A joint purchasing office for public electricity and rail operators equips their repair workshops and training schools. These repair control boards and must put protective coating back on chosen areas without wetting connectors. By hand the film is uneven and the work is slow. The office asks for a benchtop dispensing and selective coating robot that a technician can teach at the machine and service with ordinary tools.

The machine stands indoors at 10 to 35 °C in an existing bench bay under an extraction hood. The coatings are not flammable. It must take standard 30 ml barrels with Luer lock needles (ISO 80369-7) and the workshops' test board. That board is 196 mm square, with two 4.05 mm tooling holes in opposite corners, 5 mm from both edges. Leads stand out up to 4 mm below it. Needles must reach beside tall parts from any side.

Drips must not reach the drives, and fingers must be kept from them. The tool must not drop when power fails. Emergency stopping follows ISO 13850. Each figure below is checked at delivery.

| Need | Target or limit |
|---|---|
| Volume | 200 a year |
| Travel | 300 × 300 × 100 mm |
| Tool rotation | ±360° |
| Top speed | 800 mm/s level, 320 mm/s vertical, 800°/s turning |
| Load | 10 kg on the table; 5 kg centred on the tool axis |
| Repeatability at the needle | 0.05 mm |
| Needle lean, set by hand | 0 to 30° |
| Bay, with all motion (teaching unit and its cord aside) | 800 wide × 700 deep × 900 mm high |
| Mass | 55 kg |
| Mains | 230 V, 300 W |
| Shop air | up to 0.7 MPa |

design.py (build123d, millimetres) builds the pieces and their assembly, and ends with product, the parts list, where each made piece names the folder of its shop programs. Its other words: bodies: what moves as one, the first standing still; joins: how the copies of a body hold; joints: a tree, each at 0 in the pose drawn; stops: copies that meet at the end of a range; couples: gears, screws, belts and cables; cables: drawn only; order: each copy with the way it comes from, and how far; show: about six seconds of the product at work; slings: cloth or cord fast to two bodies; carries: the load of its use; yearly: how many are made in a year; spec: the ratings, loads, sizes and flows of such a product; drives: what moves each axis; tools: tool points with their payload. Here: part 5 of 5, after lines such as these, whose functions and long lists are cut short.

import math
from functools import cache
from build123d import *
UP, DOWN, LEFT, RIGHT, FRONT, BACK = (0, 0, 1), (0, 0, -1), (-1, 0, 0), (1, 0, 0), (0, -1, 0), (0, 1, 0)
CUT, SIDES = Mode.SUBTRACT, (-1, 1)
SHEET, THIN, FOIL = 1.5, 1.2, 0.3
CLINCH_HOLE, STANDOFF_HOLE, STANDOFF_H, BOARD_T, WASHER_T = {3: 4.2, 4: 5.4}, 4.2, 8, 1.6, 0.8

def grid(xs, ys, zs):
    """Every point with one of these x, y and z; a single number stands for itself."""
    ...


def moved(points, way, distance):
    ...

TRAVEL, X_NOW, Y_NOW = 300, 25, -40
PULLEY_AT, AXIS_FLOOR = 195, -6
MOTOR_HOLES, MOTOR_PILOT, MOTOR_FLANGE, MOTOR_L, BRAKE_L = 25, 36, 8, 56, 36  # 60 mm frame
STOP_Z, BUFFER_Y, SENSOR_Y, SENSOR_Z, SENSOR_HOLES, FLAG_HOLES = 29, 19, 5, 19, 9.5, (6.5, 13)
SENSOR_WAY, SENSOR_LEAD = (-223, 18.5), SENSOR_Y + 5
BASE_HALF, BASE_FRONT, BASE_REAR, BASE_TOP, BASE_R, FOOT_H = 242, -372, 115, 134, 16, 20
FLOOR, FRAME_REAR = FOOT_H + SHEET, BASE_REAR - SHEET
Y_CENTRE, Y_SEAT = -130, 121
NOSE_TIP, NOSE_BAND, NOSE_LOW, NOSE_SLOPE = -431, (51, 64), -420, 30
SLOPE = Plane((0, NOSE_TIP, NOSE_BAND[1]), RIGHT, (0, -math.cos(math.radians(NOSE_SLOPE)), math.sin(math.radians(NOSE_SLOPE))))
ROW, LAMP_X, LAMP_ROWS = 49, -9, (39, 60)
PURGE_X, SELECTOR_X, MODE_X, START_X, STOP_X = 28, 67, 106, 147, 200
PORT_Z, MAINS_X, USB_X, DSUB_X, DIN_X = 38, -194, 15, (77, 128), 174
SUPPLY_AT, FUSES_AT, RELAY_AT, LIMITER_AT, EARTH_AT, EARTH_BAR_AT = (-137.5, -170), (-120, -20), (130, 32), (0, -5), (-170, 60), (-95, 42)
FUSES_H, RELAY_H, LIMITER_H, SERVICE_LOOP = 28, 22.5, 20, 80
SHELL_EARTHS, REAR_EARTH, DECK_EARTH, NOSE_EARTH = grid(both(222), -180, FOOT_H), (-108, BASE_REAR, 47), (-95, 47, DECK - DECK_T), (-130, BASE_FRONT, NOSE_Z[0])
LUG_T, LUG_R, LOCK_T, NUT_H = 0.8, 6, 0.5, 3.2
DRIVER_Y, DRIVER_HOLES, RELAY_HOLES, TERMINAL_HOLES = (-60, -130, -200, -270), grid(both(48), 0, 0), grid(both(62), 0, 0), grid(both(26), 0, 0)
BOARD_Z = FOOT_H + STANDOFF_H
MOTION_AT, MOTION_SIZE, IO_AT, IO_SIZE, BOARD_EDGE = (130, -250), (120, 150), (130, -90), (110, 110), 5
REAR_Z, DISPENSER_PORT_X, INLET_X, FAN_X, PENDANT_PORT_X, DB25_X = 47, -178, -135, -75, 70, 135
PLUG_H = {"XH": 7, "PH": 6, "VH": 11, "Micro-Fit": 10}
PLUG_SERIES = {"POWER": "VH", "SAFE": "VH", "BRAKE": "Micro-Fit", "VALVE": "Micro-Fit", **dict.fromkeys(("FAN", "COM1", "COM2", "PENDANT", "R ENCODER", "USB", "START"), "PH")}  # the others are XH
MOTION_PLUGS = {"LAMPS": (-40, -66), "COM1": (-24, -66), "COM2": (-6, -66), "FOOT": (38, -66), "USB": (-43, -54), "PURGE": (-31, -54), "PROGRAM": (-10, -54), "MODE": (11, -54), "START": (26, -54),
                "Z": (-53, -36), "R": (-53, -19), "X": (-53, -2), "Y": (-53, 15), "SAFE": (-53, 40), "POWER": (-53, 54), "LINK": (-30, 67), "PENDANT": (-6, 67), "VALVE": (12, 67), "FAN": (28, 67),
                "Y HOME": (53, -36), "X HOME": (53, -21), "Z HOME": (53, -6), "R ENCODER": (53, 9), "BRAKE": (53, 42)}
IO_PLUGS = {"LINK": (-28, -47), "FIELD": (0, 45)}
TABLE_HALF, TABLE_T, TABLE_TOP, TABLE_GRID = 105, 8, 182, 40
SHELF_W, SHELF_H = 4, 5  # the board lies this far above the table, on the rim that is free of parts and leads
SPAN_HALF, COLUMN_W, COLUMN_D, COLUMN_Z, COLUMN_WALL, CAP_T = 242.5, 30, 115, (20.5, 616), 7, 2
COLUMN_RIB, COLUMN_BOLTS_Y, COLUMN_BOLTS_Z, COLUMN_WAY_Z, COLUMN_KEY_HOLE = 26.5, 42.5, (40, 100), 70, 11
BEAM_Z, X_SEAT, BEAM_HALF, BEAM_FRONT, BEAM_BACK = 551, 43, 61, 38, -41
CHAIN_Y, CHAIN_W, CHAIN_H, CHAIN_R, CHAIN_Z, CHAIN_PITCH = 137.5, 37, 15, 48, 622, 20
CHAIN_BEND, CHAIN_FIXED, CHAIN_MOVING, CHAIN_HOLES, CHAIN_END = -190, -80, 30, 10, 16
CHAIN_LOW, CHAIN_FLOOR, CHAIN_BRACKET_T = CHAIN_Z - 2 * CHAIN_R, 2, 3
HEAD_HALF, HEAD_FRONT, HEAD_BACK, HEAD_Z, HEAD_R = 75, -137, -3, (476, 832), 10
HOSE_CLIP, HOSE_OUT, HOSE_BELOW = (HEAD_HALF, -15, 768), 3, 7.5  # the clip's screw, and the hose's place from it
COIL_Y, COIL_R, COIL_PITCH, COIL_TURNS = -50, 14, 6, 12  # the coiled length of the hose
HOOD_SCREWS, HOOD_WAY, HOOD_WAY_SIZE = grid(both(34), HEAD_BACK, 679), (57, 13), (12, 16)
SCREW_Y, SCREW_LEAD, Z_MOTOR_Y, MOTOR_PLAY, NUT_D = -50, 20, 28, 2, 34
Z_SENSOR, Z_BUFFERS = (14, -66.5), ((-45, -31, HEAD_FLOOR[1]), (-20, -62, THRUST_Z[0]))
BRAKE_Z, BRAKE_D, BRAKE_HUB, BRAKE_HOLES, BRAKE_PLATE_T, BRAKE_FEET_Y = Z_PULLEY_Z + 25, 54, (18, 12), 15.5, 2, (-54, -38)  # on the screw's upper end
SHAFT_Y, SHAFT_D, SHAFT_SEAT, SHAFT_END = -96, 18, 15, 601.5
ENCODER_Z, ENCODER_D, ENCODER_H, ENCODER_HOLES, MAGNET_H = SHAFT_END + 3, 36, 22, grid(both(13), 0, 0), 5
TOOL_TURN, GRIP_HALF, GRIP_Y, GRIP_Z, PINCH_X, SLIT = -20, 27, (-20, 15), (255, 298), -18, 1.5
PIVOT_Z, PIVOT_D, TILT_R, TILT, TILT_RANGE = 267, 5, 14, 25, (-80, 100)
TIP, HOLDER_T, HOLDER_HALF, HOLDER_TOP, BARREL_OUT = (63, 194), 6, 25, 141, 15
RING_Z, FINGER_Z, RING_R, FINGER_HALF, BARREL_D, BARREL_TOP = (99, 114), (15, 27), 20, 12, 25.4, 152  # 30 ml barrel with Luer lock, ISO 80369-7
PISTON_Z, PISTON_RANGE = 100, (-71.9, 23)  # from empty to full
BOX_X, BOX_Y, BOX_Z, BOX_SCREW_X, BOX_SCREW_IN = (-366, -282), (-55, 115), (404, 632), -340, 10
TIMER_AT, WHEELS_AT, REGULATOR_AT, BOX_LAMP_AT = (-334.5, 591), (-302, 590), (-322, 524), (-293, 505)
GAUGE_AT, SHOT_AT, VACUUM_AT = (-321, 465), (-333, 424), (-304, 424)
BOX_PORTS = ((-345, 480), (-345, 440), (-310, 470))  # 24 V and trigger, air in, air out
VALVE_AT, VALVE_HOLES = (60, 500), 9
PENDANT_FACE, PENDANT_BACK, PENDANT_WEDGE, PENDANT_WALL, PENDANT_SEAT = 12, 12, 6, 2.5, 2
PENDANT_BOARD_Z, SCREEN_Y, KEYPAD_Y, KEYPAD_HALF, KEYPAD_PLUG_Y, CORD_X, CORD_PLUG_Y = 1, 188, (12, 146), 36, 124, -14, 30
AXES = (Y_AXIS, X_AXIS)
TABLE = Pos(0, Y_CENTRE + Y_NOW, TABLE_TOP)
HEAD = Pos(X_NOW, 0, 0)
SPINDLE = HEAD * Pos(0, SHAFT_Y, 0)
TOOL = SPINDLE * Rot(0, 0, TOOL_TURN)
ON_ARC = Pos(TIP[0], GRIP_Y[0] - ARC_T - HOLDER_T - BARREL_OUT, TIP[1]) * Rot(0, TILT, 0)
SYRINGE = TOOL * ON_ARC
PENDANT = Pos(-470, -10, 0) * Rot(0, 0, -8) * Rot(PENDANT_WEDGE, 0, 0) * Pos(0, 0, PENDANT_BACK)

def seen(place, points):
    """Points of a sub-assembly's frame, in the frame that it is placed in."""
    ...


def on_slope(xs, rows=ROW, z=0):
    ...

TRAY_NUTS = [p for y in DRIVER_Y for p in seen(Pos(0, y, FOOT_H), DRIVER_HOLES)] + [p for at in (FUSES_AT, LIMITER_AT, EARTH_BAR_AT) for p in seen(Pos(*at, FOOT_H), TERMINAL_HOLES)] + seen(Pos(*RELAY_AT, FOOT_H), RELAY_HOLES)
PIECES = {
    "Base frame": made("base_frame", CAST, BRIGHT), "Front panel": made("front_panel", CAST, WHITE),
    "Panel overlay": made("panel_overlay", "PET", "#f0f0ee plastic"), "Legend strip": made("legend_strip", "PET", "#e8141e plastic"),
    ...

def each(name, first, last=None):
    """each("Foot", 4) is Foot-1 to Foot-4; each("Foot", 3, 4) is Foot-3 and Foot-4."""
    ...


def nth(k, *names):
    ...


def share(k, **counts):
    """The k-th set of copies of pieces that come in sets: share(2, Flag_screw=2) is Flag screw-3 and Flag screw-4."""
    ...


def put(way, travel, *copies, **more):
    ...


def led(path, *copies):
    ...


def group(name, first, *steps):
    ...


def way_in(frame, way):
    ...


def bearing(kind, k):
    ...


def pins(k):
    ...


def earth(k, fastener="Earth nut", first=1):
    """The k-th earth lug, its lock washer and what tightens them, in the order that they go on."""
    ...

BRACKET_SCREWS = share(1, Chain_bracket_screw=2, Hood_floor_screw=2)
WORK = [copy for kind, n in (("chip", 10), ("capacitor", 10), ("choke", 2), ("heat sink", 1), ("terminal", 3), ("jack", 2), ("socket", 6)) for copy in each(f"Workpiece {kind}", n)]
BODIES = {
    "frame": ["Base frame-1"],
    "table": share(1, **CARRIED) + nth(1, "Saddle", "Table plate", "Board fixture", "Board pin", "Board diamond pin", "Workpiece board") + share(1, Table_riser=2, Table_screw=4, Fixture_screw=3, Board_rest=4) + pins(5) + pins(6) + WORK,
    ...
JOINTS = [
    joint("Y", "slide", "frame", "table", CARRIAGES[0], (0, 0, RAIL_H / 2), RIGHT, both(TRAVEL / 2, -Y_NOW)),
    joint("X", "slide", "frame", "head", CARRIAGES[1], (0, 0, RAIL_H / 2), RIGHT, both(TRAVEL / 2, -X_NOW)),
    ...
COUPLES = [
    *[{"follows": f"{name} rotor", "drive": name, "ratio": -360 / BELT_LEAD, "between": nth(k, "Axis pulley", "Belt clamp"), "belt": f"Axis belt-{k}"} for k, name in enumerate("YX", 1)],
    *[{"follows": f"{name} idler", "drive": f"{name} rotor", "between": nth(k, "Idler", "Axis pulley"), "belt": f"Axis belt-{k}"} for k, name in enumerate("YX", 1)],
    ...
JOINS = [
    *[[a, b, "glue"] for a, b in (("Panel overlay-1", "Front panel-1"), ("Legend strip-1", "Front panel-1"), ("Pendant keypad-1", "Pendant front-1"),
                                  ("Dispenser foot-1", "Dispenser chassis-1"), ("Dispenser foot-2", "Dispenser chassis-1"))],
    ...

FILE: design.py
def belt_axis(k, name):
    """The steps that build the Y or X drive on its rail seat."""
    ahead, back, inside, out, under = (way_in(AXES[k - 1], way) for way in (RIGHT, LEFT, FRONT, UP, DOWN))
    blocks, ends, buffers = share(k, Rail_block_15=4), each(f"{name} end block", 2), share(k, Axis_buffer=4)
    return [
        put(out, 60, share(k, Rail_15=2)), put(out, 60, share(k, Rail_screw=16)), put(back, 400, blocks[2:]), put(back, 400, blocks[:2]),
        group(f"{name} motor", nth(k, "Axis motor", "Axis rotor"), put(out, 40, f"Axis pulley-{k}"), put(ahead, 40, nth(k, "Pulley set screw"))),
        put(under, 140, f"@{name} motor"), put(under, 100, share(k, Motor_screw=4)),
        group(f"{name} home end", ends[1], put(ahead, 30, f"Axis home switch-{k}"), put(ahead, 30, share(k, Home_switch_screw=2)), put(ahead, 30, buffers[2:])),
        group(f"{name} far end", ends[0], put(back, 30, buffers[:2])),
        put(out, 60, f"@{name} home end"), put(out, 60, f"@{name} far end"), put(out, 60, share(k, End_block_screw=4)),
        group(f"{name} idler", f"Idler-{k}", put(under, 20, bearing("Idler", 2 * k - 1)), put(out, 20, f"Idler spacer-{k}"), put(out, 20, bearing("Idler", 2 * k))),
        group(f"{name} tensioner", f"Tensioner-{k}", put(ahead, 40, nth(k, "Jack screw")), put(out, 20, f"Idler axle-{k}"), put(out, 40, f"@{name} idler"), put(back, 40, f"Idler clip-{k}")),
        led([[round(20 * v) for v in ahead], [round(60 * v) for v in out]], f"@{name} tensioner"),
        group(f"{name} clamp", f"Belt clamp-{k}", put(inside, 20, f"Clamp plate-{k}"), put(inside, 20, share(k, Clamp_plate_screw=2))),
        put(out, 60, f"@{name} clamp"), {"put": [f"Axis belt-{k}"], "in_place": "threaded"},  # the endless belt is laid in its clamp on the bench, and goes over the wheels' flanges before the tensioner is drawn back
        put(out, 60, share(k, Tensioner_washer=2)), put(out, 60, share(k, Tensioner_screw=2)),
        group(f"{name} bracket", f"Pulley bracket-{k}", put(out, 20, bearing("Pulley", k))), put(out, 60, f"@{name} bracket"), put(out, 60, share(k, Pulley_bracket_screw=2)),
        group(f"{name} carriage", ("Saddle-1", "X carriage-1")[k - 1], put(back, 30, f"Home flag-{k}"), put(back, 30, share(k, Flag_screw=2))),
        put(out, 60, f"@{name} carriage"), put(out, 60, share(k, Block_screw=8, Belt_clamp_screw=2)),
    ]


OUT, IN = tuple(SLOPE.z_dir), tuple(-SLOPE.z_dir)
BARREL_UP, BARREL_DOWN, TOOL_FRONT, TOOL_BACK = (way_in(SYRINGE, way) for way in (UP, DOWN, FRONT, BACK))
FACE_UP, FACE_DOWN = way_in(PENDANT, UP), way_in(PENDANT, DOWN)
ORDER = [
    {"put": ["Base frame-1"]}, put(LEFT, 20, pins(7)), put(RIGHT, 20, pins(8)), put(UP, 30, each("Shell pad", 4)), *belt_axis(1, "Y"), *[put(DOWN, 100, copy) for copy in earth(6, "Earth screw", 6)],
    group("front panel", "Front panel-1", put(OUT, 20, "Panel overlay-1"), put(FRONT, 20, "Legend strip-1"), put(OUT, 30, each("Lamp", 2), "Stop collar-1"),
          *[put(OUT, 50, nth(1, *pair)) for pair in (("Purge button", "Purge cap"), ("Start button", "Start cap"), ("Program selector", "Selector wheels"), ("Mode switch", "Mode rocker"), ("Emergency stop button", "Emergency stop head"))],
          put(IN, 70, each("Button nut", 2), each("Lamp nut", 2), "Stop button nut-1"), put(FRONT, 40, nth(1, "Mains switch", "Mains rocker")), put(BACK, 60, "USB socket-1"),
          put(FRONT, 40, each("Serial socket", 2), "Foot switch socket-1"), put(FRONT, 30, share(1, USB_screw=2, Socket_screw=2, Jack_post=4)), *[put(BACK, 20, copy) for copy in earth(7, "Earth screw", 6)]),

    put(FRONT, 40, "@front panel"), *[led([(0, 20, 0), (0, 0, -80)], *each("Front panel screw", 4)[k::2]) for k in (1, 0)],
    group("rear panel", "Rear panel-1", put(BACK, 20, "Earth stud-4"), *[put(FRONT, 60, copy) for copy in earth(4)], put(BACK, 60, "Mains inlet-1", "M12 socket-1", "M8 socket-1"),
          put(FRONT, 60, "Fan-1", "IO socket-1", "Panel nut-1", "M8 nut-1"), put(BACK, 30, each("Fan screw", 4), each("Jack post", 5, 6)), put(FRONT, 40, each("Fan nut", 4))),
    put(BACK, 70, "@rear panel"), put(BACK, 20, each("Rear panel screw", 4)),
    *[group(f"{side} shell", f"{side} shell-1", put(DOWN, 20, f"Earth stud-{k}"), *[put(UP, 20, copy) for copy in earth(k)]) for k, side in enumerate(("Left", "Right"), 2)],
    put(LEFT, 220, "@Left shell"), put(RIGHT, 220, "@Right shell"), put(LEFT, 200, each("Shell screw", 2)), put(RIGHT, 200, each("Shell screw", 3, 4)),
    put(DOWN, 20, each("Bottom screw", 7, 8), each("Foot washer", 2)), put(DOWN, 20, each("Foot", 4)),
    put(UP, 50, "Cover strip-1"), put(UP, 20, each("Strip screw", 4)),
    *[group(f"riser {k}", f"Table riser-{k}", put(DOWN, 20, lower), put(UP, 20, upper)) for k, lower, upper in zip((1, 2), pins(5), pins(6))], put(UP, 30, "@riser 1"), put(UP, 30, "@riser 2"),
    group("fixture", "Board fixture-1", put(UP, 20, nth(1, "Board pin", "Board diamond pin"))),
    group("table", "Table plate-1", put(UP, 20, each("Board rest", 4)), put(UP, 20, "@fixture"), put(UP, 20, each("Fixture screw", 3))),
    put(UP, 30, "@table"), put(UP, 50, each("Table screw", 4)), group("workpiece", "Workpiece board-1", put(UP, 20, WORK)), put(UP, 20, "@workpiece"),
    group("beam", "Beam-1", put(LEFT, 20, pins(9)), put(RIGHT, 20, pins(10)), *belt_axis(2, "X"), put(FRONT, 30, "Beam front cover-1", pins(1)), put(FRONT, 20, each("Front cover screw", 4))),
    put(LEFT, 40, "Column-1"), put(LEFT, 60, each("Column bolt", 4)), led([(20, 0, 0), (0, 0, 150)], "@beam"), put(LEFT, 60, each("Beam bolt", 4)),
    put(RIGHT, 40, "Column-2"), put(RIGHT, 60, each("Column bolt", 5, 8), each("Beam bolt", 5, 8)), put(UP, 20, each("Column cap", 2)), put(UP, 20, each("Column cap screw", 4)),
    group("rear cover", "Beam rear cover-1", put(FRONT, 60, each("Rear cover nut", 3)), put(BACK, 20, "Rear cover grommet-1"), put(BACK, 20, "Chain tray-1"), put(BACK, 60, each("Chain tray screw", 3))),
    put(BACK, 60, "@rear cover"), put(DOWN, 20, each("Rear cover screw", 3)), put(UP, 20, each("Rear cover screw", 4, 6)),
    group("head plate", "Head plate-1", put(FRONT, 20, pins(2)), put(DOWN, 20, pins(4)), put(BACK, 20, "Chain bracket-1", "Hood floor-1"), put(BACK, 200, BRACKET_SCREWS), put(UP, 20, "Hood grommet-1")),
    put(FRONT, 200, "@head plate"), put(FRONT, 30, each("Head plate screw", 4)),
    put(FRONT, 30, each("Rail 12", 2)), put(FRONT, 30, each("Z rail screw", 18)), put(DOWN, 150, each("Rail block 12", 4)[1::2]), put(DOWN, 150, each("Rail block 12", 4)[::2]),
    group("slide", "Z slide-1", put(FRONT, 20, pins(3)), put(UP, 20, "Z flag-1"), put(UP, 30, share(3, Flag_screw=2))),
    put(FRONT, 80, "@slide"), put(FRONT, 80, each("Z slide screw", 16)),
    group("thrust bearing", "Z bearing block-1", put(UP, 30, bearing("Thrust", 1)), put(UP, 30, bearing("Thrust", 2)), put(UP, 20, "Bearing retainer-1"), put(UP, 20, each("Retainer screw", 4)),
          put(DOWN, 30, "Buffer-2", "Home switch-1"), put(DOWN, 30, share(3, Home_switch_screw=2))),
    put(FRONT, 80, "@thrust bearing"), put(BACK, 30, each("Bearing block screw", 2)),
    put(DOWN, 295, "Ball screw-1", "Ball nut-1"), put(DOWN, 60, each("Ball nut screw", 4)), put(UP, 60, "Screw locknut-1"), put(UP, 40, "Z pulley-2"), put(RIGHT, 40, nth(4, "Pulley set screw")),
    group("Z motor", nth(1, "Z motor", "Z rotor"), put(UP, 40, "Z motor plate-1"), put(DOWN, 100, each("Z motor screw", 4)), put(UP, 40, each("Z motor washer", 4)), put(UP, 40, each("Z motor nut", 4)),
          put(UP, 40, "Z pulley-1"), put(RIGHT, 40, nth(3, "Pulley set screw"))),
    put(UP, 120, "@Z motor"), {"put": ["Z belt-1"], "in_place": "wound"}, put(UP, 30, each("Z motor plate screw", 2)),  # the endless belt goes over the pulleys' flanges while the motor and its plate are tipped forward
    put(UP, 40, "Brake hub-1"), put(RIGHT, 40, nth(1, "Brake hub screw")),
    group("Z brake", "Brake bracket-1", put(UP, 40, "Z brake-1"), put(DOWN, 30, each("Brake screw", 4))),
    put(UP, 80, "@Z brake"), put(LEFT, 40, each("Brake bracket screw", 2)), put(RIGHT, 40, each("Brake bracket screw", 3, 4)),
    group("R motor", nth(1, "R motor", "R rotor"), put(UP, 40, "R motor pulley-1"), put(RIGHT, 30, nth(1, "R motor set screw"))),
    group("spindle", "R housing-1", put(DOWN, 20, bearing("Shaft", 1)), put(DOWN, 120, "Tool shaft-1"), put(UP, 100, "Shaft spacer-1"), put(UP, 50, bearing("Shaft", 2)), put(UP, 50, "R motor plate-1"),
          put(UP, 40, each("R plate screw", 4)), put(UP, 50, "R shaft pulley-1"), put(UP, 20, "Shaft locknut-1"), put(TOOL_FRONT, 40, nth(5, "Pulley set screw")), put(UP, 20, nth(1, "Encoder magnet")),
          put(DOWN, 60, "@R motor"), put(UP, 40, each("R motor washer", 4)), {"put": ["R belt-1"], "in_place": "wound"}, put(UP, 40, each("R plate screw", 5, 8))),  # the motor is tipped into its belt, like Z's
    put(FRONT, 60, "@spindle"), put(FRONT, 70, each("R housing screw", 4)),
    group("encoder", "Encoder bracket-1", put(UP, 20, "R encoder-1"), put(DOWN, 20, each("Encoder screw", 2))),
    led([(0, 0, 10), (0, -60, 0)], "@encoder"), put(FRONT, 60, each("Encoder screw", 3, 4)),
    group("head floor", "Head floor-1", put(UP, 30, "Shaft wiper-1", "Buffer-1"), put(UP, 20, bearing("Foot", 1))),
    put(DOWN, 245, "@head floor"), put(DOWN, 30, each("Head floor screw", 3)),
    put(UP, 30, "Chain end-1"), put(DOWN, 30, "Chain end-2"), put(UP, 30, each("Chain screw", 2)), put(DOWN, 30, each("Chain screw", 3, 4)),
    put(DOWN, 30, each("Chain nut", 2)), put(UP, 30, each("Chain nut", 3, 4)), put(LEFT, 220, "Cable chain-1"),
    # With every lead laid, the tray hangs under the base while they are plugged in, and goes up last
    group("electrics", "Bottom panel-1", put(DOWN, 20, share(1, Tray_nut=len(TRAY_NUTS), Standoff=8, Earth_stud=1)), *[put(UP, 40, copy) for copy in (*earth(1), *earth(5))],
          put(UP, 40, share(1, Power_supply=1, Stepper_driver=4, Stop_relay=1, Fuse_block=1, Inrush_limiter=1, Earth_bar=1, Motion_board=1, IO_board=1)),
          put(DOWN, 20, each("Supply screw", 4)), put(UP, 40, share(1, Driver_screw=len(TRAY_NUTS), Board_screw=8))),
    put(DOWN, 60, "@electrics"), put(DOWN, 20, each("Bottom screw", 6)),
    group("head cover", "Head cover-1", put(LEFT, 20, "Head cover nut-1"), put(UP, 180, "Head lid-1"), put(RIGHT, 20, "Hose clip-1"), put(RIGHT, 20, nth(1, "Hose clip screw"))),
    put(UP, 370, "@head cover"), put(LEFT, 20, each("Head cover screw", 2)), put(RIGHT, 20, each("Head cover screw", 3, 4)), put(BACK, 20, each("Head cover screw", 5, 6)),
    put(DOWN, 45, "Shaft clamp-1"), put(TOOL_FRONT, 20, nth(1, "Clamp set screw")), put(TOOL_BACK, 40, each("Pinch screw", 2)),
    put(TOOL_FRONT, 20, "Arc bracket-1"), put(TOOL_FRONT, 30, nth(1, "Pivot screw", "Tilt washer")), put(TOOL_FRONT, 30, "Tilt screw-1"),
    put(TOOL_FRONT, 30, "Syringe holder-1"), put(TOOL_FRONT, 50, each("Holder screw", 2)),
    group("adapter", "Barrel adapter-1", put(BARREL_DOWN, 20, "Adapter O-ring-1")),
    group("syringe", "Syringe barrel-1", put(BARREL_UP, 70, "Syringe piston-1"), put(BARREL_DOWN, 20, "Needle-1"),
          put(BARREL_UP, 30, "@adapter", turn={"at": list(SYRINGE.position), "axis": list(BARREL_UP), "angle": 90})),
    put(BARREL_UP, 150, "@syringe"), put(TOOL_FRONT, 30, "Thumb screw-1"),
    put(LEFT, 30, "Dispenser cradle-1"), put(LEFT, 120, each("Cradle screw", 4)),
    group("dispenser", "Dispenser chassis-1", led([(0, 0, -5), (-40, 0, 0)], *each("Dispenser nut", 2)), led([(0, 0, 5), (-40, 0, 0)], *each("Dispenser nut", 3, 4)), led([(0, -10, 0), (-100, 0, 0)], "Dispenser nut-5"),
          *[put(FRONT, 70, nth(k, *pair)) for k, *pair in ((1, "Timer", "Timer display"), (1, "Time selector", "Time wheels"), (2, "Purge button", "Purge cap"), (1, "Gauge", "Gauge dial", "Gauge hand"))],
          put(FRONT, 70, "Lamp-3", "Vacuum ejector-1"), put(BACK, 40, "M8 socket-2", each("Air fitting", 2)),
          *[led([(0, 50, 0), (-100, 0, 0)], *copies) for copies in (["Lamp nut-3"], ["Button nut-3"], ["Panel nut-4"], ["Gauge nut-1"], nth(1, "Regulator", "Regulator knob"))],
          *[led([(0, -25, 0), (-100, 0, 0)], copy) for copy in ("M8 nut-2", *each("Panel nut", 2, 3))],
          put(FRONT, 50, "Regulator nut-1"), put(LEFT, 100, "Solenoid valve-1"), put(RIGHT, 20, each("Valve screw", 2), each("Dispenser foot", 2)),
          put(LEFT, 100, "Dispenser cover-1"), put(UP, 20, each("Dispenser screw", 2))),
    put(UP, 240, "@dispenser"), put(DOWN, 20, each("Dispenser screw", 3, 4)), put(BACK, 20, "Dispenser screw-5"),
    group("pendant front", "Pendant front-1", put(FACE_UP, 20, "Pendant keypad-1")),  # the keypad's tail is latched into the board while the front is held beside it
    group("pendant", "Pendant board-1", put(FACE_UP, 20, nth(1, "Pendant display", "Pendant screen"), each("Pendant key", 2)), put(FACE_UP, 30, "@pendant front"), put(FACE_UP, 20, each("Pendant key cap", 2))),
    group("pendant back", "Pendant back-1", put(FACE_UP, 20, "Strain relief-1"), put(FACE_UP, 20, "@pendant"), put(FACE_DOWN, 50, each("Pendant screw", 6))),
    put(UP, 60, "@pendant back"), put(BACK, 30, "M12 plug-1", each("M8 plug", 2)),
]


def cable(d, colour, *corners):
    """A cable through corners, each rounded to 3.2 diameters or more. A corner is (x, y, z) on the frame, or (body, (x, y, z)); between two bodies it hangs free."""
    bodies, points = zip(*[(c[0], Vector(c[1])) if isinstance(c[0], str) else ("frame", Vector(c)) for c in corners])
    ways = [(b - a).normalized() for a, b in zip(points, points[1:])]
    through = [(bodies[0], points[0], ways[0])]
    for body, corner, a, b in zip(bodies[1:], points[1:], ways, ways[1:]):
        back = 3.2 * d * math.tan(math.radians(a.get_angle(b)) / 2)
        through += [(body, corner - a * back, a), (body, corner + b * back, b)] if back > 0.5 else [(body, corner, b)]
    through.append((bodies[-1], points[-1], ways[-1]))
    return {"d": d, "finish": f"{colour} plastic", "through": [[body, [round(v, 2) for v in at], [round(v, 4) for v in way]] for body, at, way in through]}


def pair(*corners, d=1.6):
    """Two cores side by side."""
    return [cable(d, colour, *moved(corners, RIGHT, x)) for colour, x in ((RED, -1), (JET, 1))]


def rise(point, lane):
    """From a terminal straight up to a cable lane."""
    return point, (*point[:2], lane)


def loop(point, lane, way, aside):
    """A lead runs past its terminal on the tray and comes back, so that the tray can hang under the base with the lead plugged in."""
    above = (*point[:2], lane)
    turn = moved([above], way, SERVICE_LOOP)
    return *moved(turn, (-way[1], way[0], 0), aside), *turn, above, point


def hanging(lead, *points):
    """A cable that goes on in a free curve through (body, point, direction)."""
    return {**lead, "through": lead["through"] + [[body, [round(v, 2) for v in at], [round(v, 4) for v in Vector(way).normalized()]] for body, at, way in points]}


def coil():
    """The hose from its clip into a coil that hangs beside the head."""
    x, z = HEAD_HALF + HOSE_OUT, HOSE_CLIP[2] - HOSE_BELOW
    turns = ((-1, -1), (1, -1), (1, 1), (-1, 1)) * COIL_TURNS
    return (x, 110, z), *[(x + COIL_R * (1 + i), COIL_Y + COIL_R * j, z - k * COIL_PITCH / 4) for k, (i, j) in enumerate(turns)], (x, COIL_Y, z - COIL_TURNS * COIL_PITCH)


def plug(name, plugs=MOTION_PLUGS, board=MOTION_AT):
    return board[0] + plugs[name][0], board[1] + plugs[name][1], BOARD_Z + BOARD_T + PLUG_H[PLUG_SERIES.get(name, "XH")]


def driver(axis, x):
    return x, DRIVER_Y["YXRZ".index(axis)] - 21, FLOOR + 26


def supply(x):
    return SUPPLY_AT[0] + x, SUPPLY_AT[1] - 100, FLOOR + 18


def relay(x):
    return RELAY_AT[0] + x, RELAY_AT[1] - 42, FLOOR + RELAY_H


def fuses(x, y):
    return FUSES_AT[0] + x, FUSES_AT[1] + y, FLOOR + FUSES_H


def limiter(x, y):
    return LIMITER_AT[0] + x, LIMITER_AT[1] + y, FLOOR + LIMITER_H


def earth_bar(way):
    return EARTH_BAR_AT[0] + 6 * (way - 3), EARTH_BAR_AT[1], FLOOR + 12


def lug(point, out, aside, clear):
    """The last two corners of an earth wire, which ends on the rim of the lug at this point."""
    end = moved(moved([point], out, LUG_T), aside, LUG_R - 0.5)
    return *moved(end, out, clear), *end


def behind_slope(x, depth, row=ROW, lane=66):
    """From the tail of a control in the sloping panel down to a lane."""
    tail, corner = (on_slope(x, row, FOIL - z)[0] for z in (depth, depth + 8))
    return tail, corner, (*corner[:2], lane)


def on(body, *points):
    return [(body, (x + X_NOW, y, z)) for x, y, z in points]


def through_chain(y):
    """Lane y of the cable chain, from its fixed end to its moving end."""
    left, reach = CHAIN_BEND - CHAIN_R, CHAIN_R * math.tan(math.radians(22.5))
    low, high = CHAIN_LOW + 0.5, CHAIN_Z - 0.5
    return [(left + CHAIN_R - reach, y, low), (left, y, low + CHAIN_R - reach), ("head", (left, y, high - CHAIN_R + reach)), ("head", (left + CHAIN_R - reach, y, high))]


def to_head(lane):
    """Side by side out of the base, up the right column, under the X motor, through the chain and into the hood."""
    duct, x, y = COLUMN_D / 2 + lane, HOOD_WAY[0] + lane, CHAIN_Y - 3 + lane
    return [(SPAN_HALF + 21.5, duct, COLUMN_WAY_Z), (SPAN_HALF + 21.5, 67 + lane, 516), (140 + lane, 67 + lane, 516), (110 + lane, 100 + lane, 526.5), (12, 100 + lane, 526.5), (-38, y, 526.5),
            *through_chain(y), *on("head", (x, y, CHAIN_Z - 0.5), (x, 85, 642), (x, HOOD_WAY[1], 642))]


def over_shoulder(lane):
    return on("head", (HOOD_WAY[0] + lane, HOOD_WAY[1], 735))


BROWN, BLUE, EARTH, RED, GREY, JET, PALE = "brown", "blue", "green-yellow", "red", "grey", "black", "#dcdcd8"
INLET_Y, SWITCH_Y, LANE = BASE_REAR - 42, NOSE_LOW + 17, 68
TIMER_Y, REGULATOR_Y = BOX_Y[0] + 55, BOX_Y[0] + THIN + 48
# Supply rails
#   Mains, 100 to 240 V, 4 A fuse: filtered inlet, two-pole rocker, power supply.
#   Earth: from the inlet to the bottom panel's stud, under a nut of its own; from there by the earth bar to supply, rear panel, frame, both shells and front panel.
#   24 V, 12.5 A, from the power supply by 2.5 mm2 to the fuse block. T2A: motion board (1 A), and through it fan, lamps and I/O board. T2A: stop relay and the safe rail.
#     T6.3A twice, by 1 mm2: the Y and Z drivers, and the X and R drivers (2.8 A each at most).
#   24 V safe, by an instant contact of the stop relay: Z brake and dispenser. The second instant contact tells the board of a stop.
#   24 V drives, by the relay's two delayed contacts and the inrush limiter: four drivers.
#     The stop button opens both channels of the relay. The brake closes and the valve shuts at once, while the drivers hold Z and slow X, Y and R down; they lose power 0.5 s later.
#     START resets the relay, unless one of its contacts has stuck. A second press homes: Z up, R by its encoder until the syringe points forward, then X and Y.
#   5 V 1 A and 3.3 V 0.3 A, made on the motion board: controller, step and direction lines, home switches, R encoder, pendant.
# Y, X, R and Z motors: drivers 1 to 4, by a five-core cable each; each driver takes step, direction and enable from the board's plug of its name.
# Z brake: plug BRAKE. Dispenser timer and valve: plug VALVE, by the M8 cable. Fan: plug FAN. Home switches: plugs Y HOME, X HOME and Z HOME. Stop relay: plug SAFE.
# R encoder: plug R ENCODER, on the pendant's RS-485 bus. It counts turns without power, and shows a lost step.
CABLES = [
    *[cable(2.8, colour, (INLET_X + x, INLET_Y, 54), (INLET_X + x, 40, 54), (x - 176, 0, 58), (x - 176, -320, 58), (-184, -350, z), (-184, -380, z), (MAINS_X + 5, -392, z), (MAINS_X + 5, SWITCH_Y, z))
      for colour, x, z in ((BROWN, -7, PORT_Z + 4), (BLUE, 7, PORT_Z - 4))],
    *[cable(2.8, colour, (MAINS_X - 2, SWITCH_Y, z), (MAINS_X - 2, -396, z), (-180, -378, z), (x - 113, -320, 54), *loop(supply(x), 54, BACK, -24)) for colour, x, z in ((BROWN, -38, PORT_Z + 4), (BLUE, -28, PORT_Z - 4))],
    cable(2.8, EARTH, (INLET_X, INLET_Y, 38), (INLET_X, 5, 38), (EARTH_AT[0], 5, 38), (EARTH_AT[0], EARTH_AT[1] - 18, FLOOR + 2), (EARTH_AT[0], EARTH_AT[1] - 5, FLOOR + 2)),
    cable(2.8, EARTH, *rise(earth_bar(0), 47), *lug((*EARTH_AT, FLOOR + LUG_T + LOCK_T + NUT_H), UP, FRONT, 20)),
    cable(2.8, EARTH, *rise(earth_bar(1), 57), (-160, -20, 57), *rise(supply(-18), 57)[::-1]),
    cable(2.8, EARTH, *loop(earth_bar(2), 54, FRONT, -24)[::-1], *lug(*moved([REAR_EARTH], FRONT, SHEET), FRONT, UP, 40)),
    cable(2.8, EARTH, *loop(earth_bar(3), 58, FRONT, 26)[::-1], *lug(DECK_EARTH, DOWN, FRONT, 48)),
    *[cable(2.8, EARTH, *loop(earth_bar(way), 46, (-s, 0, 0), 30 * s)[::-1], (192 * s, 0, 46), (x, -60, 46), *lug((x, y, FLOOR), UP, BACK, 23.7)) for way, s, (x, y, _) in zip((4, 5), SIDES, SHELL_EARTHS)],
    cable(2.8, EARTH, *loop(earth_bar(6), 50, LEFT, 22)[::-1], (-70, 20, 50), (-70, -300, 46), *lug(NOSE_EARTH, BACK, UP, 30)),
    *[cable(3.6, colour, *rise(supply(x), 62), *rise(fuses(x - 22, -10), 62)[::-1]) for colour, x in ((RED, 20), (JET, 10))],
    cable(4, GREY, *rise(fuses(14, -10), 64), (-70, -235, 58), (40, -235, 58), *rise(plug("POWER"), 58)[::-1]),
    cable(6, GREY, *rise(fuses(10, 10), 70), *rise(relay(-25), 70)[::-1]),
    cable(6, GREY, *rise(relay(-45), 64), *rise(limiter(12, 8), 64)[::-1]),
    cable(3.5, GREY, *rise(relay(-10), 62), (64, -60, 62), (64, -180, 62), *rise(plug("SAFE"), 62)[::-1]),
    *[cable(5, GREY, *rise(limiter(-12, 9 - 6 * k), 64), (-84 + 6 * k, 4 - 6 * k, 64), (-84 + 6 * k, y - 21, 64), *rise(driver(axis, -30), 64)[::-1]) for k, (axis, y) in enumerate(zip("ZRXY", DRIVER_Y[::-1]))],
    *[cable(3, GREY, *rise(driver(axis, 30), 58), *rise(plug(axis), 58)[::-1]) for axis in "YXRZ"],
    cable(4, GREY, *behind_slope(STOP_X, 25), (172, -384, 66), (172, -340, 68), *loop(relay(10), 66, BACK, -32)),
    *pair(*behind_slope(START_X + 5, 24), *loop(relay(30), 58, BACK, 20)),
    *[core for name, x, depth, row in (*[("LAMPS", LAMP_X, 16, row) for row in LAMP_ROWS], ("PURGE", PURGE_X, 24, ROW), ("MODE", MODE_X, 17, ROW))
      for core in pair(*behind_slope(x, depth, row), (x + 10, -350, 66), *loop(plug(name), 60, BACK, 20))],
    *[cable(4, GREY, *behind_slope(x, 24), (x + 10, -350, 66), *loop(plug(name), 64, BACK, 34)) for name, x in (("PROGRAM", SELECTOR_X), ("START", START_X))],
    *[cable(3.5, JET, (x, NOSE_LOW + depth, PORT_Z), (x, -372, PORT_Z), (plug(name)[0] - 26, -345, 52), *loop(plug(name), 52, BACK, 26))
      for name, x, depth in (("USB", USB_X, 26), ("COM1", DSUB_X[0], 11), ("COM2", DSUB_X[1], 11), ("FOOT", DIN_X, 14))],
    cable(4, GREY, *rise(plug("LINK"), 52), *rise(plug("LINK", IO_PLUGS, IO_AT), 52)[::-1]),
    cable(2, GREY, (DB25_X, FRAME_REAR - 14, REAR_Z), (DB25_X, 85, REAR_Z), *loop(plug("FIELD", IO_PLUGS, IO_AT), 50, FRONT, 20)),
    *pair((FAN_X + 17, FRAME_REAR - 10, REAR_Z + 10), (FAN_X + 17, 20, 50), (178, 20, 53), *loop(plug("FAN"), 55, FRONT, 20), d=1.2),
    cable(3.5, GREY, (PENDANT_PORT_X, BASE_REAR - 10, REAR_Z), (PENDANT_PORT_X, 85, REAR_Z), (98, 40, 56), *loop(plug("PENDANT"), 56, FRONT, -26)),
    cable(3.5, GREY, (DISPENSER_PORT_X, BASE_REAR - 10, REAR_Z), (DISPENSER_PORT_X, 80, REAR_Z), (DISPENSER_PORT_X, 16, 55), (116, 16, 55), *loop(plug("VALVE"), 68, FRONT, -26)),
    # motors, brake, home switches and encoder
    cable(6, JET, *loop(driver("Y", 0), LANE, FRONT, -42)[::-1], (-42, -40, LANE), (0, 10, LANE), (0, Y_CENTRE + PULLEY_AT - 30, LANE)),
    cable(6, JET, *loop(driver("X", 0), LANE, FRONT, 54)[::-1], (54, 70, LANE), (190, 70, 78), (215, 57.5, 78), (255, 57.5, 78), (255, 44, 420), (262, 44, 480), (262, 44, 540), (262, 66, 586), (130, 66, 586), (130, 100, BEAM_Z), (PULLEY_AT - 30, 100, BEAM_Z)),
    cable(6, JET, *loop(driver("Z", 0), LANE, LEFT, -42)[::-1], (68, -249, 70), (68, 49, 70), *to_head(-8.5), *on("head", (48.5, HOOD_WAY[1], 680), (52, Z_MOTOR_Y, 716), (30, Z_MOTOR_Y, 716))),
    cable(5, JET, *loop(driver("R", 0), LANE, LEFT, -42)[::-1], (61, -179, 70), (61, 55, 70), *to_head(-2.5), *over_shoulder(-2.5), *on("head", (54.5, -56, 735), (54.5, -56, 700)),
          *on("slide", (56, -105, 650), (56, -56, 600), (56, -56, 533), (56, SHAFT_Y + 21, 533))),
    cable(3, JET, *loop(plug("BRAKE"), 64, FRONT, -24)[::-1], (189, 59.5, 64), (214, 59.5, 70), *to_head(2), *on("head", *[(x, y, BRAKE_Z + BRAKE_L / 2) for x, y in ((59, HOOD_WAY[1]), (59, SCREW_Y), (BRAKE_D / 2, SCREW_Y))])),
    cable(3, GREY, *loop(plug("Z HOME"), 60, FRONT, -24)[::-1], (192, 62.8, 60), (214, 62.8, 70), *to_head(5.3), *over_shoulder(5.3), *on("head", (62.3, Z_SENSOR[1], 735), (45, Z_SENSOR[1], 717), (Z_SENSOR[0] + 6.2, Z_SENSOR[1], 717))),
    cable(3, GREY, *loop(plug("R ENCODER"), 56, FRONT, -24)[::-1], (196, 66.1, 56), (216, 66.1, 70), *to_head(8.6), *over_shoulder(8.6), *on("head", (65.6, -122, 735), (20, -122, 735)),
          *on("slide", (-45, -110, 690), *[(x, SHAFT_Y, ENCODER_Z + ENCODER_H / 2) for x in (-45, -ENCODER_D / 2)])),
    cable(3, GREY, (-SENSOR_LEAD, -353, Y_SEAT + SENSOR_Z - 3.5), (-SENSOR_WAY[1], -353, 122), (-SENSOR_WAY[1], -353, 71), (159, -340, 71), *loop(plug("Y HOME"), 71, BACK, 24)),
    cable(3, GREY, (SENSOR_WAY[0], X_SEAT - SENSOR_Z + 3.5, BEAM_Z + SENSOR_LEAD), (SENSOR_WAY[0], 41, BEAM_Z + SENSOR_WAY[1]), (SENSOR_WAY[0], 68, BEAM_Z + SENSOR_WAY[1]), (-260, 68, 569.5), (-260, 57.5, 70), (-200, 57.5, 70),
          (-150, 26, 66), (150, 26, 62), *loop(plug("X HOME"), 68, FRONT, -33)),
    # outside: dispenser cable, air hose to the syringe, pendant cord. The hose is fast in its clip; its coil pays out the 200 that a full turn of R takes, and draws them back
    cable(5, JET, (DISPENSER_PORT_X, BASE_REAR + 43, REAR_Z), (DISPENSER_PORT_X, 180, REAR_Z), (-228, 165, 80), (-245, 125, 160), (-245, 125, 420), (-300, 185, 480), (BOX_PORTS[0][0], 185, 480), (BOX_PORTS[0][0], BOX_Y[1] + 43, 480)),
    hanging(cable(4, PALE, (BOX_PORTS[2][0], BOX_Y[1] + 13, BOX_PORTS[2][1]), (BOX_PORTS[2][0], 150, BOX_PORTS[2][1]), (-255, 170, 502), (-30, 170, 502), (-30, 149, 526.5), *through_chain(149),
                  *on("head", *grid(HEAD_HALF + HOSE_OUT, 149, (CHAIN_Z - 0.5, 715)), *coil())),
            ("head", *seen(HEAD, [(95, -78, 650)]), (0.3, -0.1, -1)), ("head", *seen(HEAD, [(117, -94, 580)]), (0.35, -0.45, -1)), ("slide", *seen(HEAD, [(145, -158, 480)]), (0, -0.5, -1)),
            *[("syringe", p, BARREL_DOWN) for p in seen(SYRINGE, grid(0, 0, (BARREL_TOP + 40, BARREL_TOP + 19)))]),
    cable(5, PALE, *seen(PENDANT, [(CORD_X, CORD_PLUG_Y - 10, -3), (CORD_X, 11, -2), (CORD_X, 5, 0), (CORD_X, -58, 0)]), (-490, -120, 2.5), (-400, -140, 2.5), (-320, -20, 2.5), (-300, 240, 2.5), (PENDANT_PORT_X, 240, 2.5),
          (PENDANT_PORT_X, 190, REAR_Z), (PENDANT_PORT_X, BASE_REAR + 43, REAR_Z)),
    # the keypad's tail, 100 long, lies folded over the board
    cable(0.3, PALE, *seen(PENDANT, [(0, y, z) for y, z in ((KEYPAD_Y[1] - 8, PENDANT_FACE - 0.6), (KEYPAD_Y[1] - 8, 8.5), (105, 8.5), (105, 6), (KEYPAD_Y[1], 6), (KEYPAD_Y[1], 3.6), (KEYPAD_PLUG_Y + 3, 3.6))])),
    # inside the dispenser: air from the inlet through regulator and valve to the outlet, with the gauge. A branch at the regulator's inlet feeds the ejector, which draws on the valve's exhaust
    cable(4, PALE, (-345, BOX_Y[1] - 16, 440), (-345, 40, 440), (-334, 40, 524), (-334, REGULATOR_Y, 524)),
    cable(4, PALE, (-310, REGULATOR_Y, 524), (-310, 10, 524), (-292, 28, 500), (-292, VALVE_AT[0] - 14, 500)),
    cable(4, PALE, (-322, REGULATOR_Y, 512), (-322, 14, 512), (GAUGE_AT[0], 14, GAUGE_AT[1]), (GAUGE_AT[0], BOX_Y[0] + 36, GAUGE_AT[1])),
    cable(4, PALE, (BOX_X[1] - THIN - 18, *VALVE_AT), (-322, *VALVE_AT), (-310, 60, 470), (-310, BOX_Y[1] - 16, 470)),
    cable(4, PALE, (-292, VALVE_AT[0], VALVE_AT[1] - 14), (-292, 60, 424), (VACUUM_AT[0], 25, 424), (VACUUM_AT[0], BOX_Y[0] + 45, VACUUM_AT[1])),
    cable(4, PALE, (-338, REGULATOR_Y, 516), (-338, 24, 516), (-338, 24, 446), (VACUUM_AT[0], -16, 446), (VACUUM_AT[0], -16, VACUUM_AT[1] + 5.5)),
    # wires of the timer: supply and trigger, valve, thumbwheels, shot button, lamp
    cable(4, GREY, (-345, BOX_Y[1] - 10, 480), (-345, 70, 480), (-342, 70, 570), (-342, TIMER_Y, 570)),
    *pair((-328, TIMER_Y, 570), (-328, 25, 570), (-293, 90, 560), (-293, 90, VALVE_AT[1] + 11)),
    cable(4, GREY, (-328, TIMER_Y, 610), (-328, 16, 610), (WHEELS_AT[0], 16, WHEELS_AT[1]), (WHEELS_AT[0], BOX_Y[0] + 28, WHEELS_AT[1])),
    *pair((-342, TIMER_Y, 600), (-342, 14, 600), (-357, 14, 575), (-357, 14, 424), (SHOT_AT[0], -5, 424), (SHOT_AT[0], BOX_Y[0] + 24, SHOT_AT[1])),
    *pair((-328, TIMER_Y, 582), (-328, 10, 582), (-293, 4, 550), (-293, -20, 505), (BOX_LAMP_AT[0], BOX_Y[0] + 16, BOX_LAMP_AT[1])),
]

BEAD = round(TABLE_TOP + SHELF_H + BOARD_T + 1 - TIP[1], 1)


def needle_at(x, y, turn):
    """The joint values that put the needle's tip over a point of the table, with the tool turned."""
    tip = (TOOL * Rot(0, 0, turn) * ON_ARC).position - TABLE.position
    return {"X": round(x - tip.X), "Y": round(tip.Y - y), "R": turn}


product = {
    "name": "Benchtop four-axis dispensing and selective coating robot",
    "yearly": 200,
    "pieces": PIECES,
    "bodies": BODIES,
    "joins": JOINS,
    "joints": JOINTS,
    "couples": COUPLES,
    "stops": [{"joint": "tilt", "at": at, "between": ["Arc bracket-1", "Tilt screw-1"]} for at in TILT_RANGE]
    + [{"joint": "piston", "at": at, "between": nth(1, "Syringe piston", stop)} for at, stop in zip(PISTON_RANGE, ("Syringe barrel", "Barrel adapter"))],
    "slings": [["Cable chain-1", "frame", "head"]],
    "drives": [  # rated holds up to a third of the top speed; at top speed the steppers give half of it, and the controller eases the acceleration to suit
        *[{"joint": name, "by": nth(k, "Axis motor", "Axis rotor"), "rated": 90, "peak": 135, "speed": 800} for k, name in enumerate("YX", 1)],
        {"joint": "Z", "by": ["Z motor-1", "Z rotor-1"], "rated": 240, "peak": 350, "speed": 320, "brake": True},
        {"joint": "R", "by": ["R motor-1", "R rotor-1"], "rated": 0.9, "peak": 1.2, "speed": 800},
    ],
    "tools": [{"on": "Shaft clamp-1", "at": list(seen(SPINDLE, [(0, 0, GRIP_Z[0])])[0]), "payload_kg": 5}, {"on": "Table plate-1", "at": list(TABLE.position), "payload_kg": 10}],
    "carries": [{"on": ["Table plate-1"], "newtons": 100}],
    "cables": CABLES,
    "order": ORDER,
    "show": [
        {"move": {"Z": 60}, "seconds": 0.4},
        {"move": needle_at(-80, -50, 20), "seconds": 0.8},
        {"move": {"Z": 6 + SHELF_H}, "seconds": 0.4},
        {"move": needle_at(70, -50, 20), "seconds": 0.8, "steady": True},
        {"move": needle_at(-30, -60, 200), "seconds": 0.8},
        {"move": needle_at(-30, 70, 200), "seconds": 0.8, "steady": True},
        {"move": needle_at(68, 40, 20), "seconds": 0.8},
        {"move": {"Z": BEAD}, "seconds": 0.3},
        {"move": needle_at(68, -30, 20), "seconds": 0.7, "steady": True},
        {"move": {"Z": 60}, "seconds": 0.4},
        {"move": {"X": 0, "Y": 0, "R": 0}, "seconds": 0.6},
        {"move": {"Z": 0}, "seconds": 0.4},
    ],
    "spec": {"grams": 41900, "volts": 230, "watts": 300,
             "flows": [{"of": "coating", "bar": 7, "in": list(seen(SYRINGE, [(0, 0, 90)])[0]), "out": list(seen(SYRINGE, [(0, 0, 1)])[0]), "bore": 0.5}]},
}
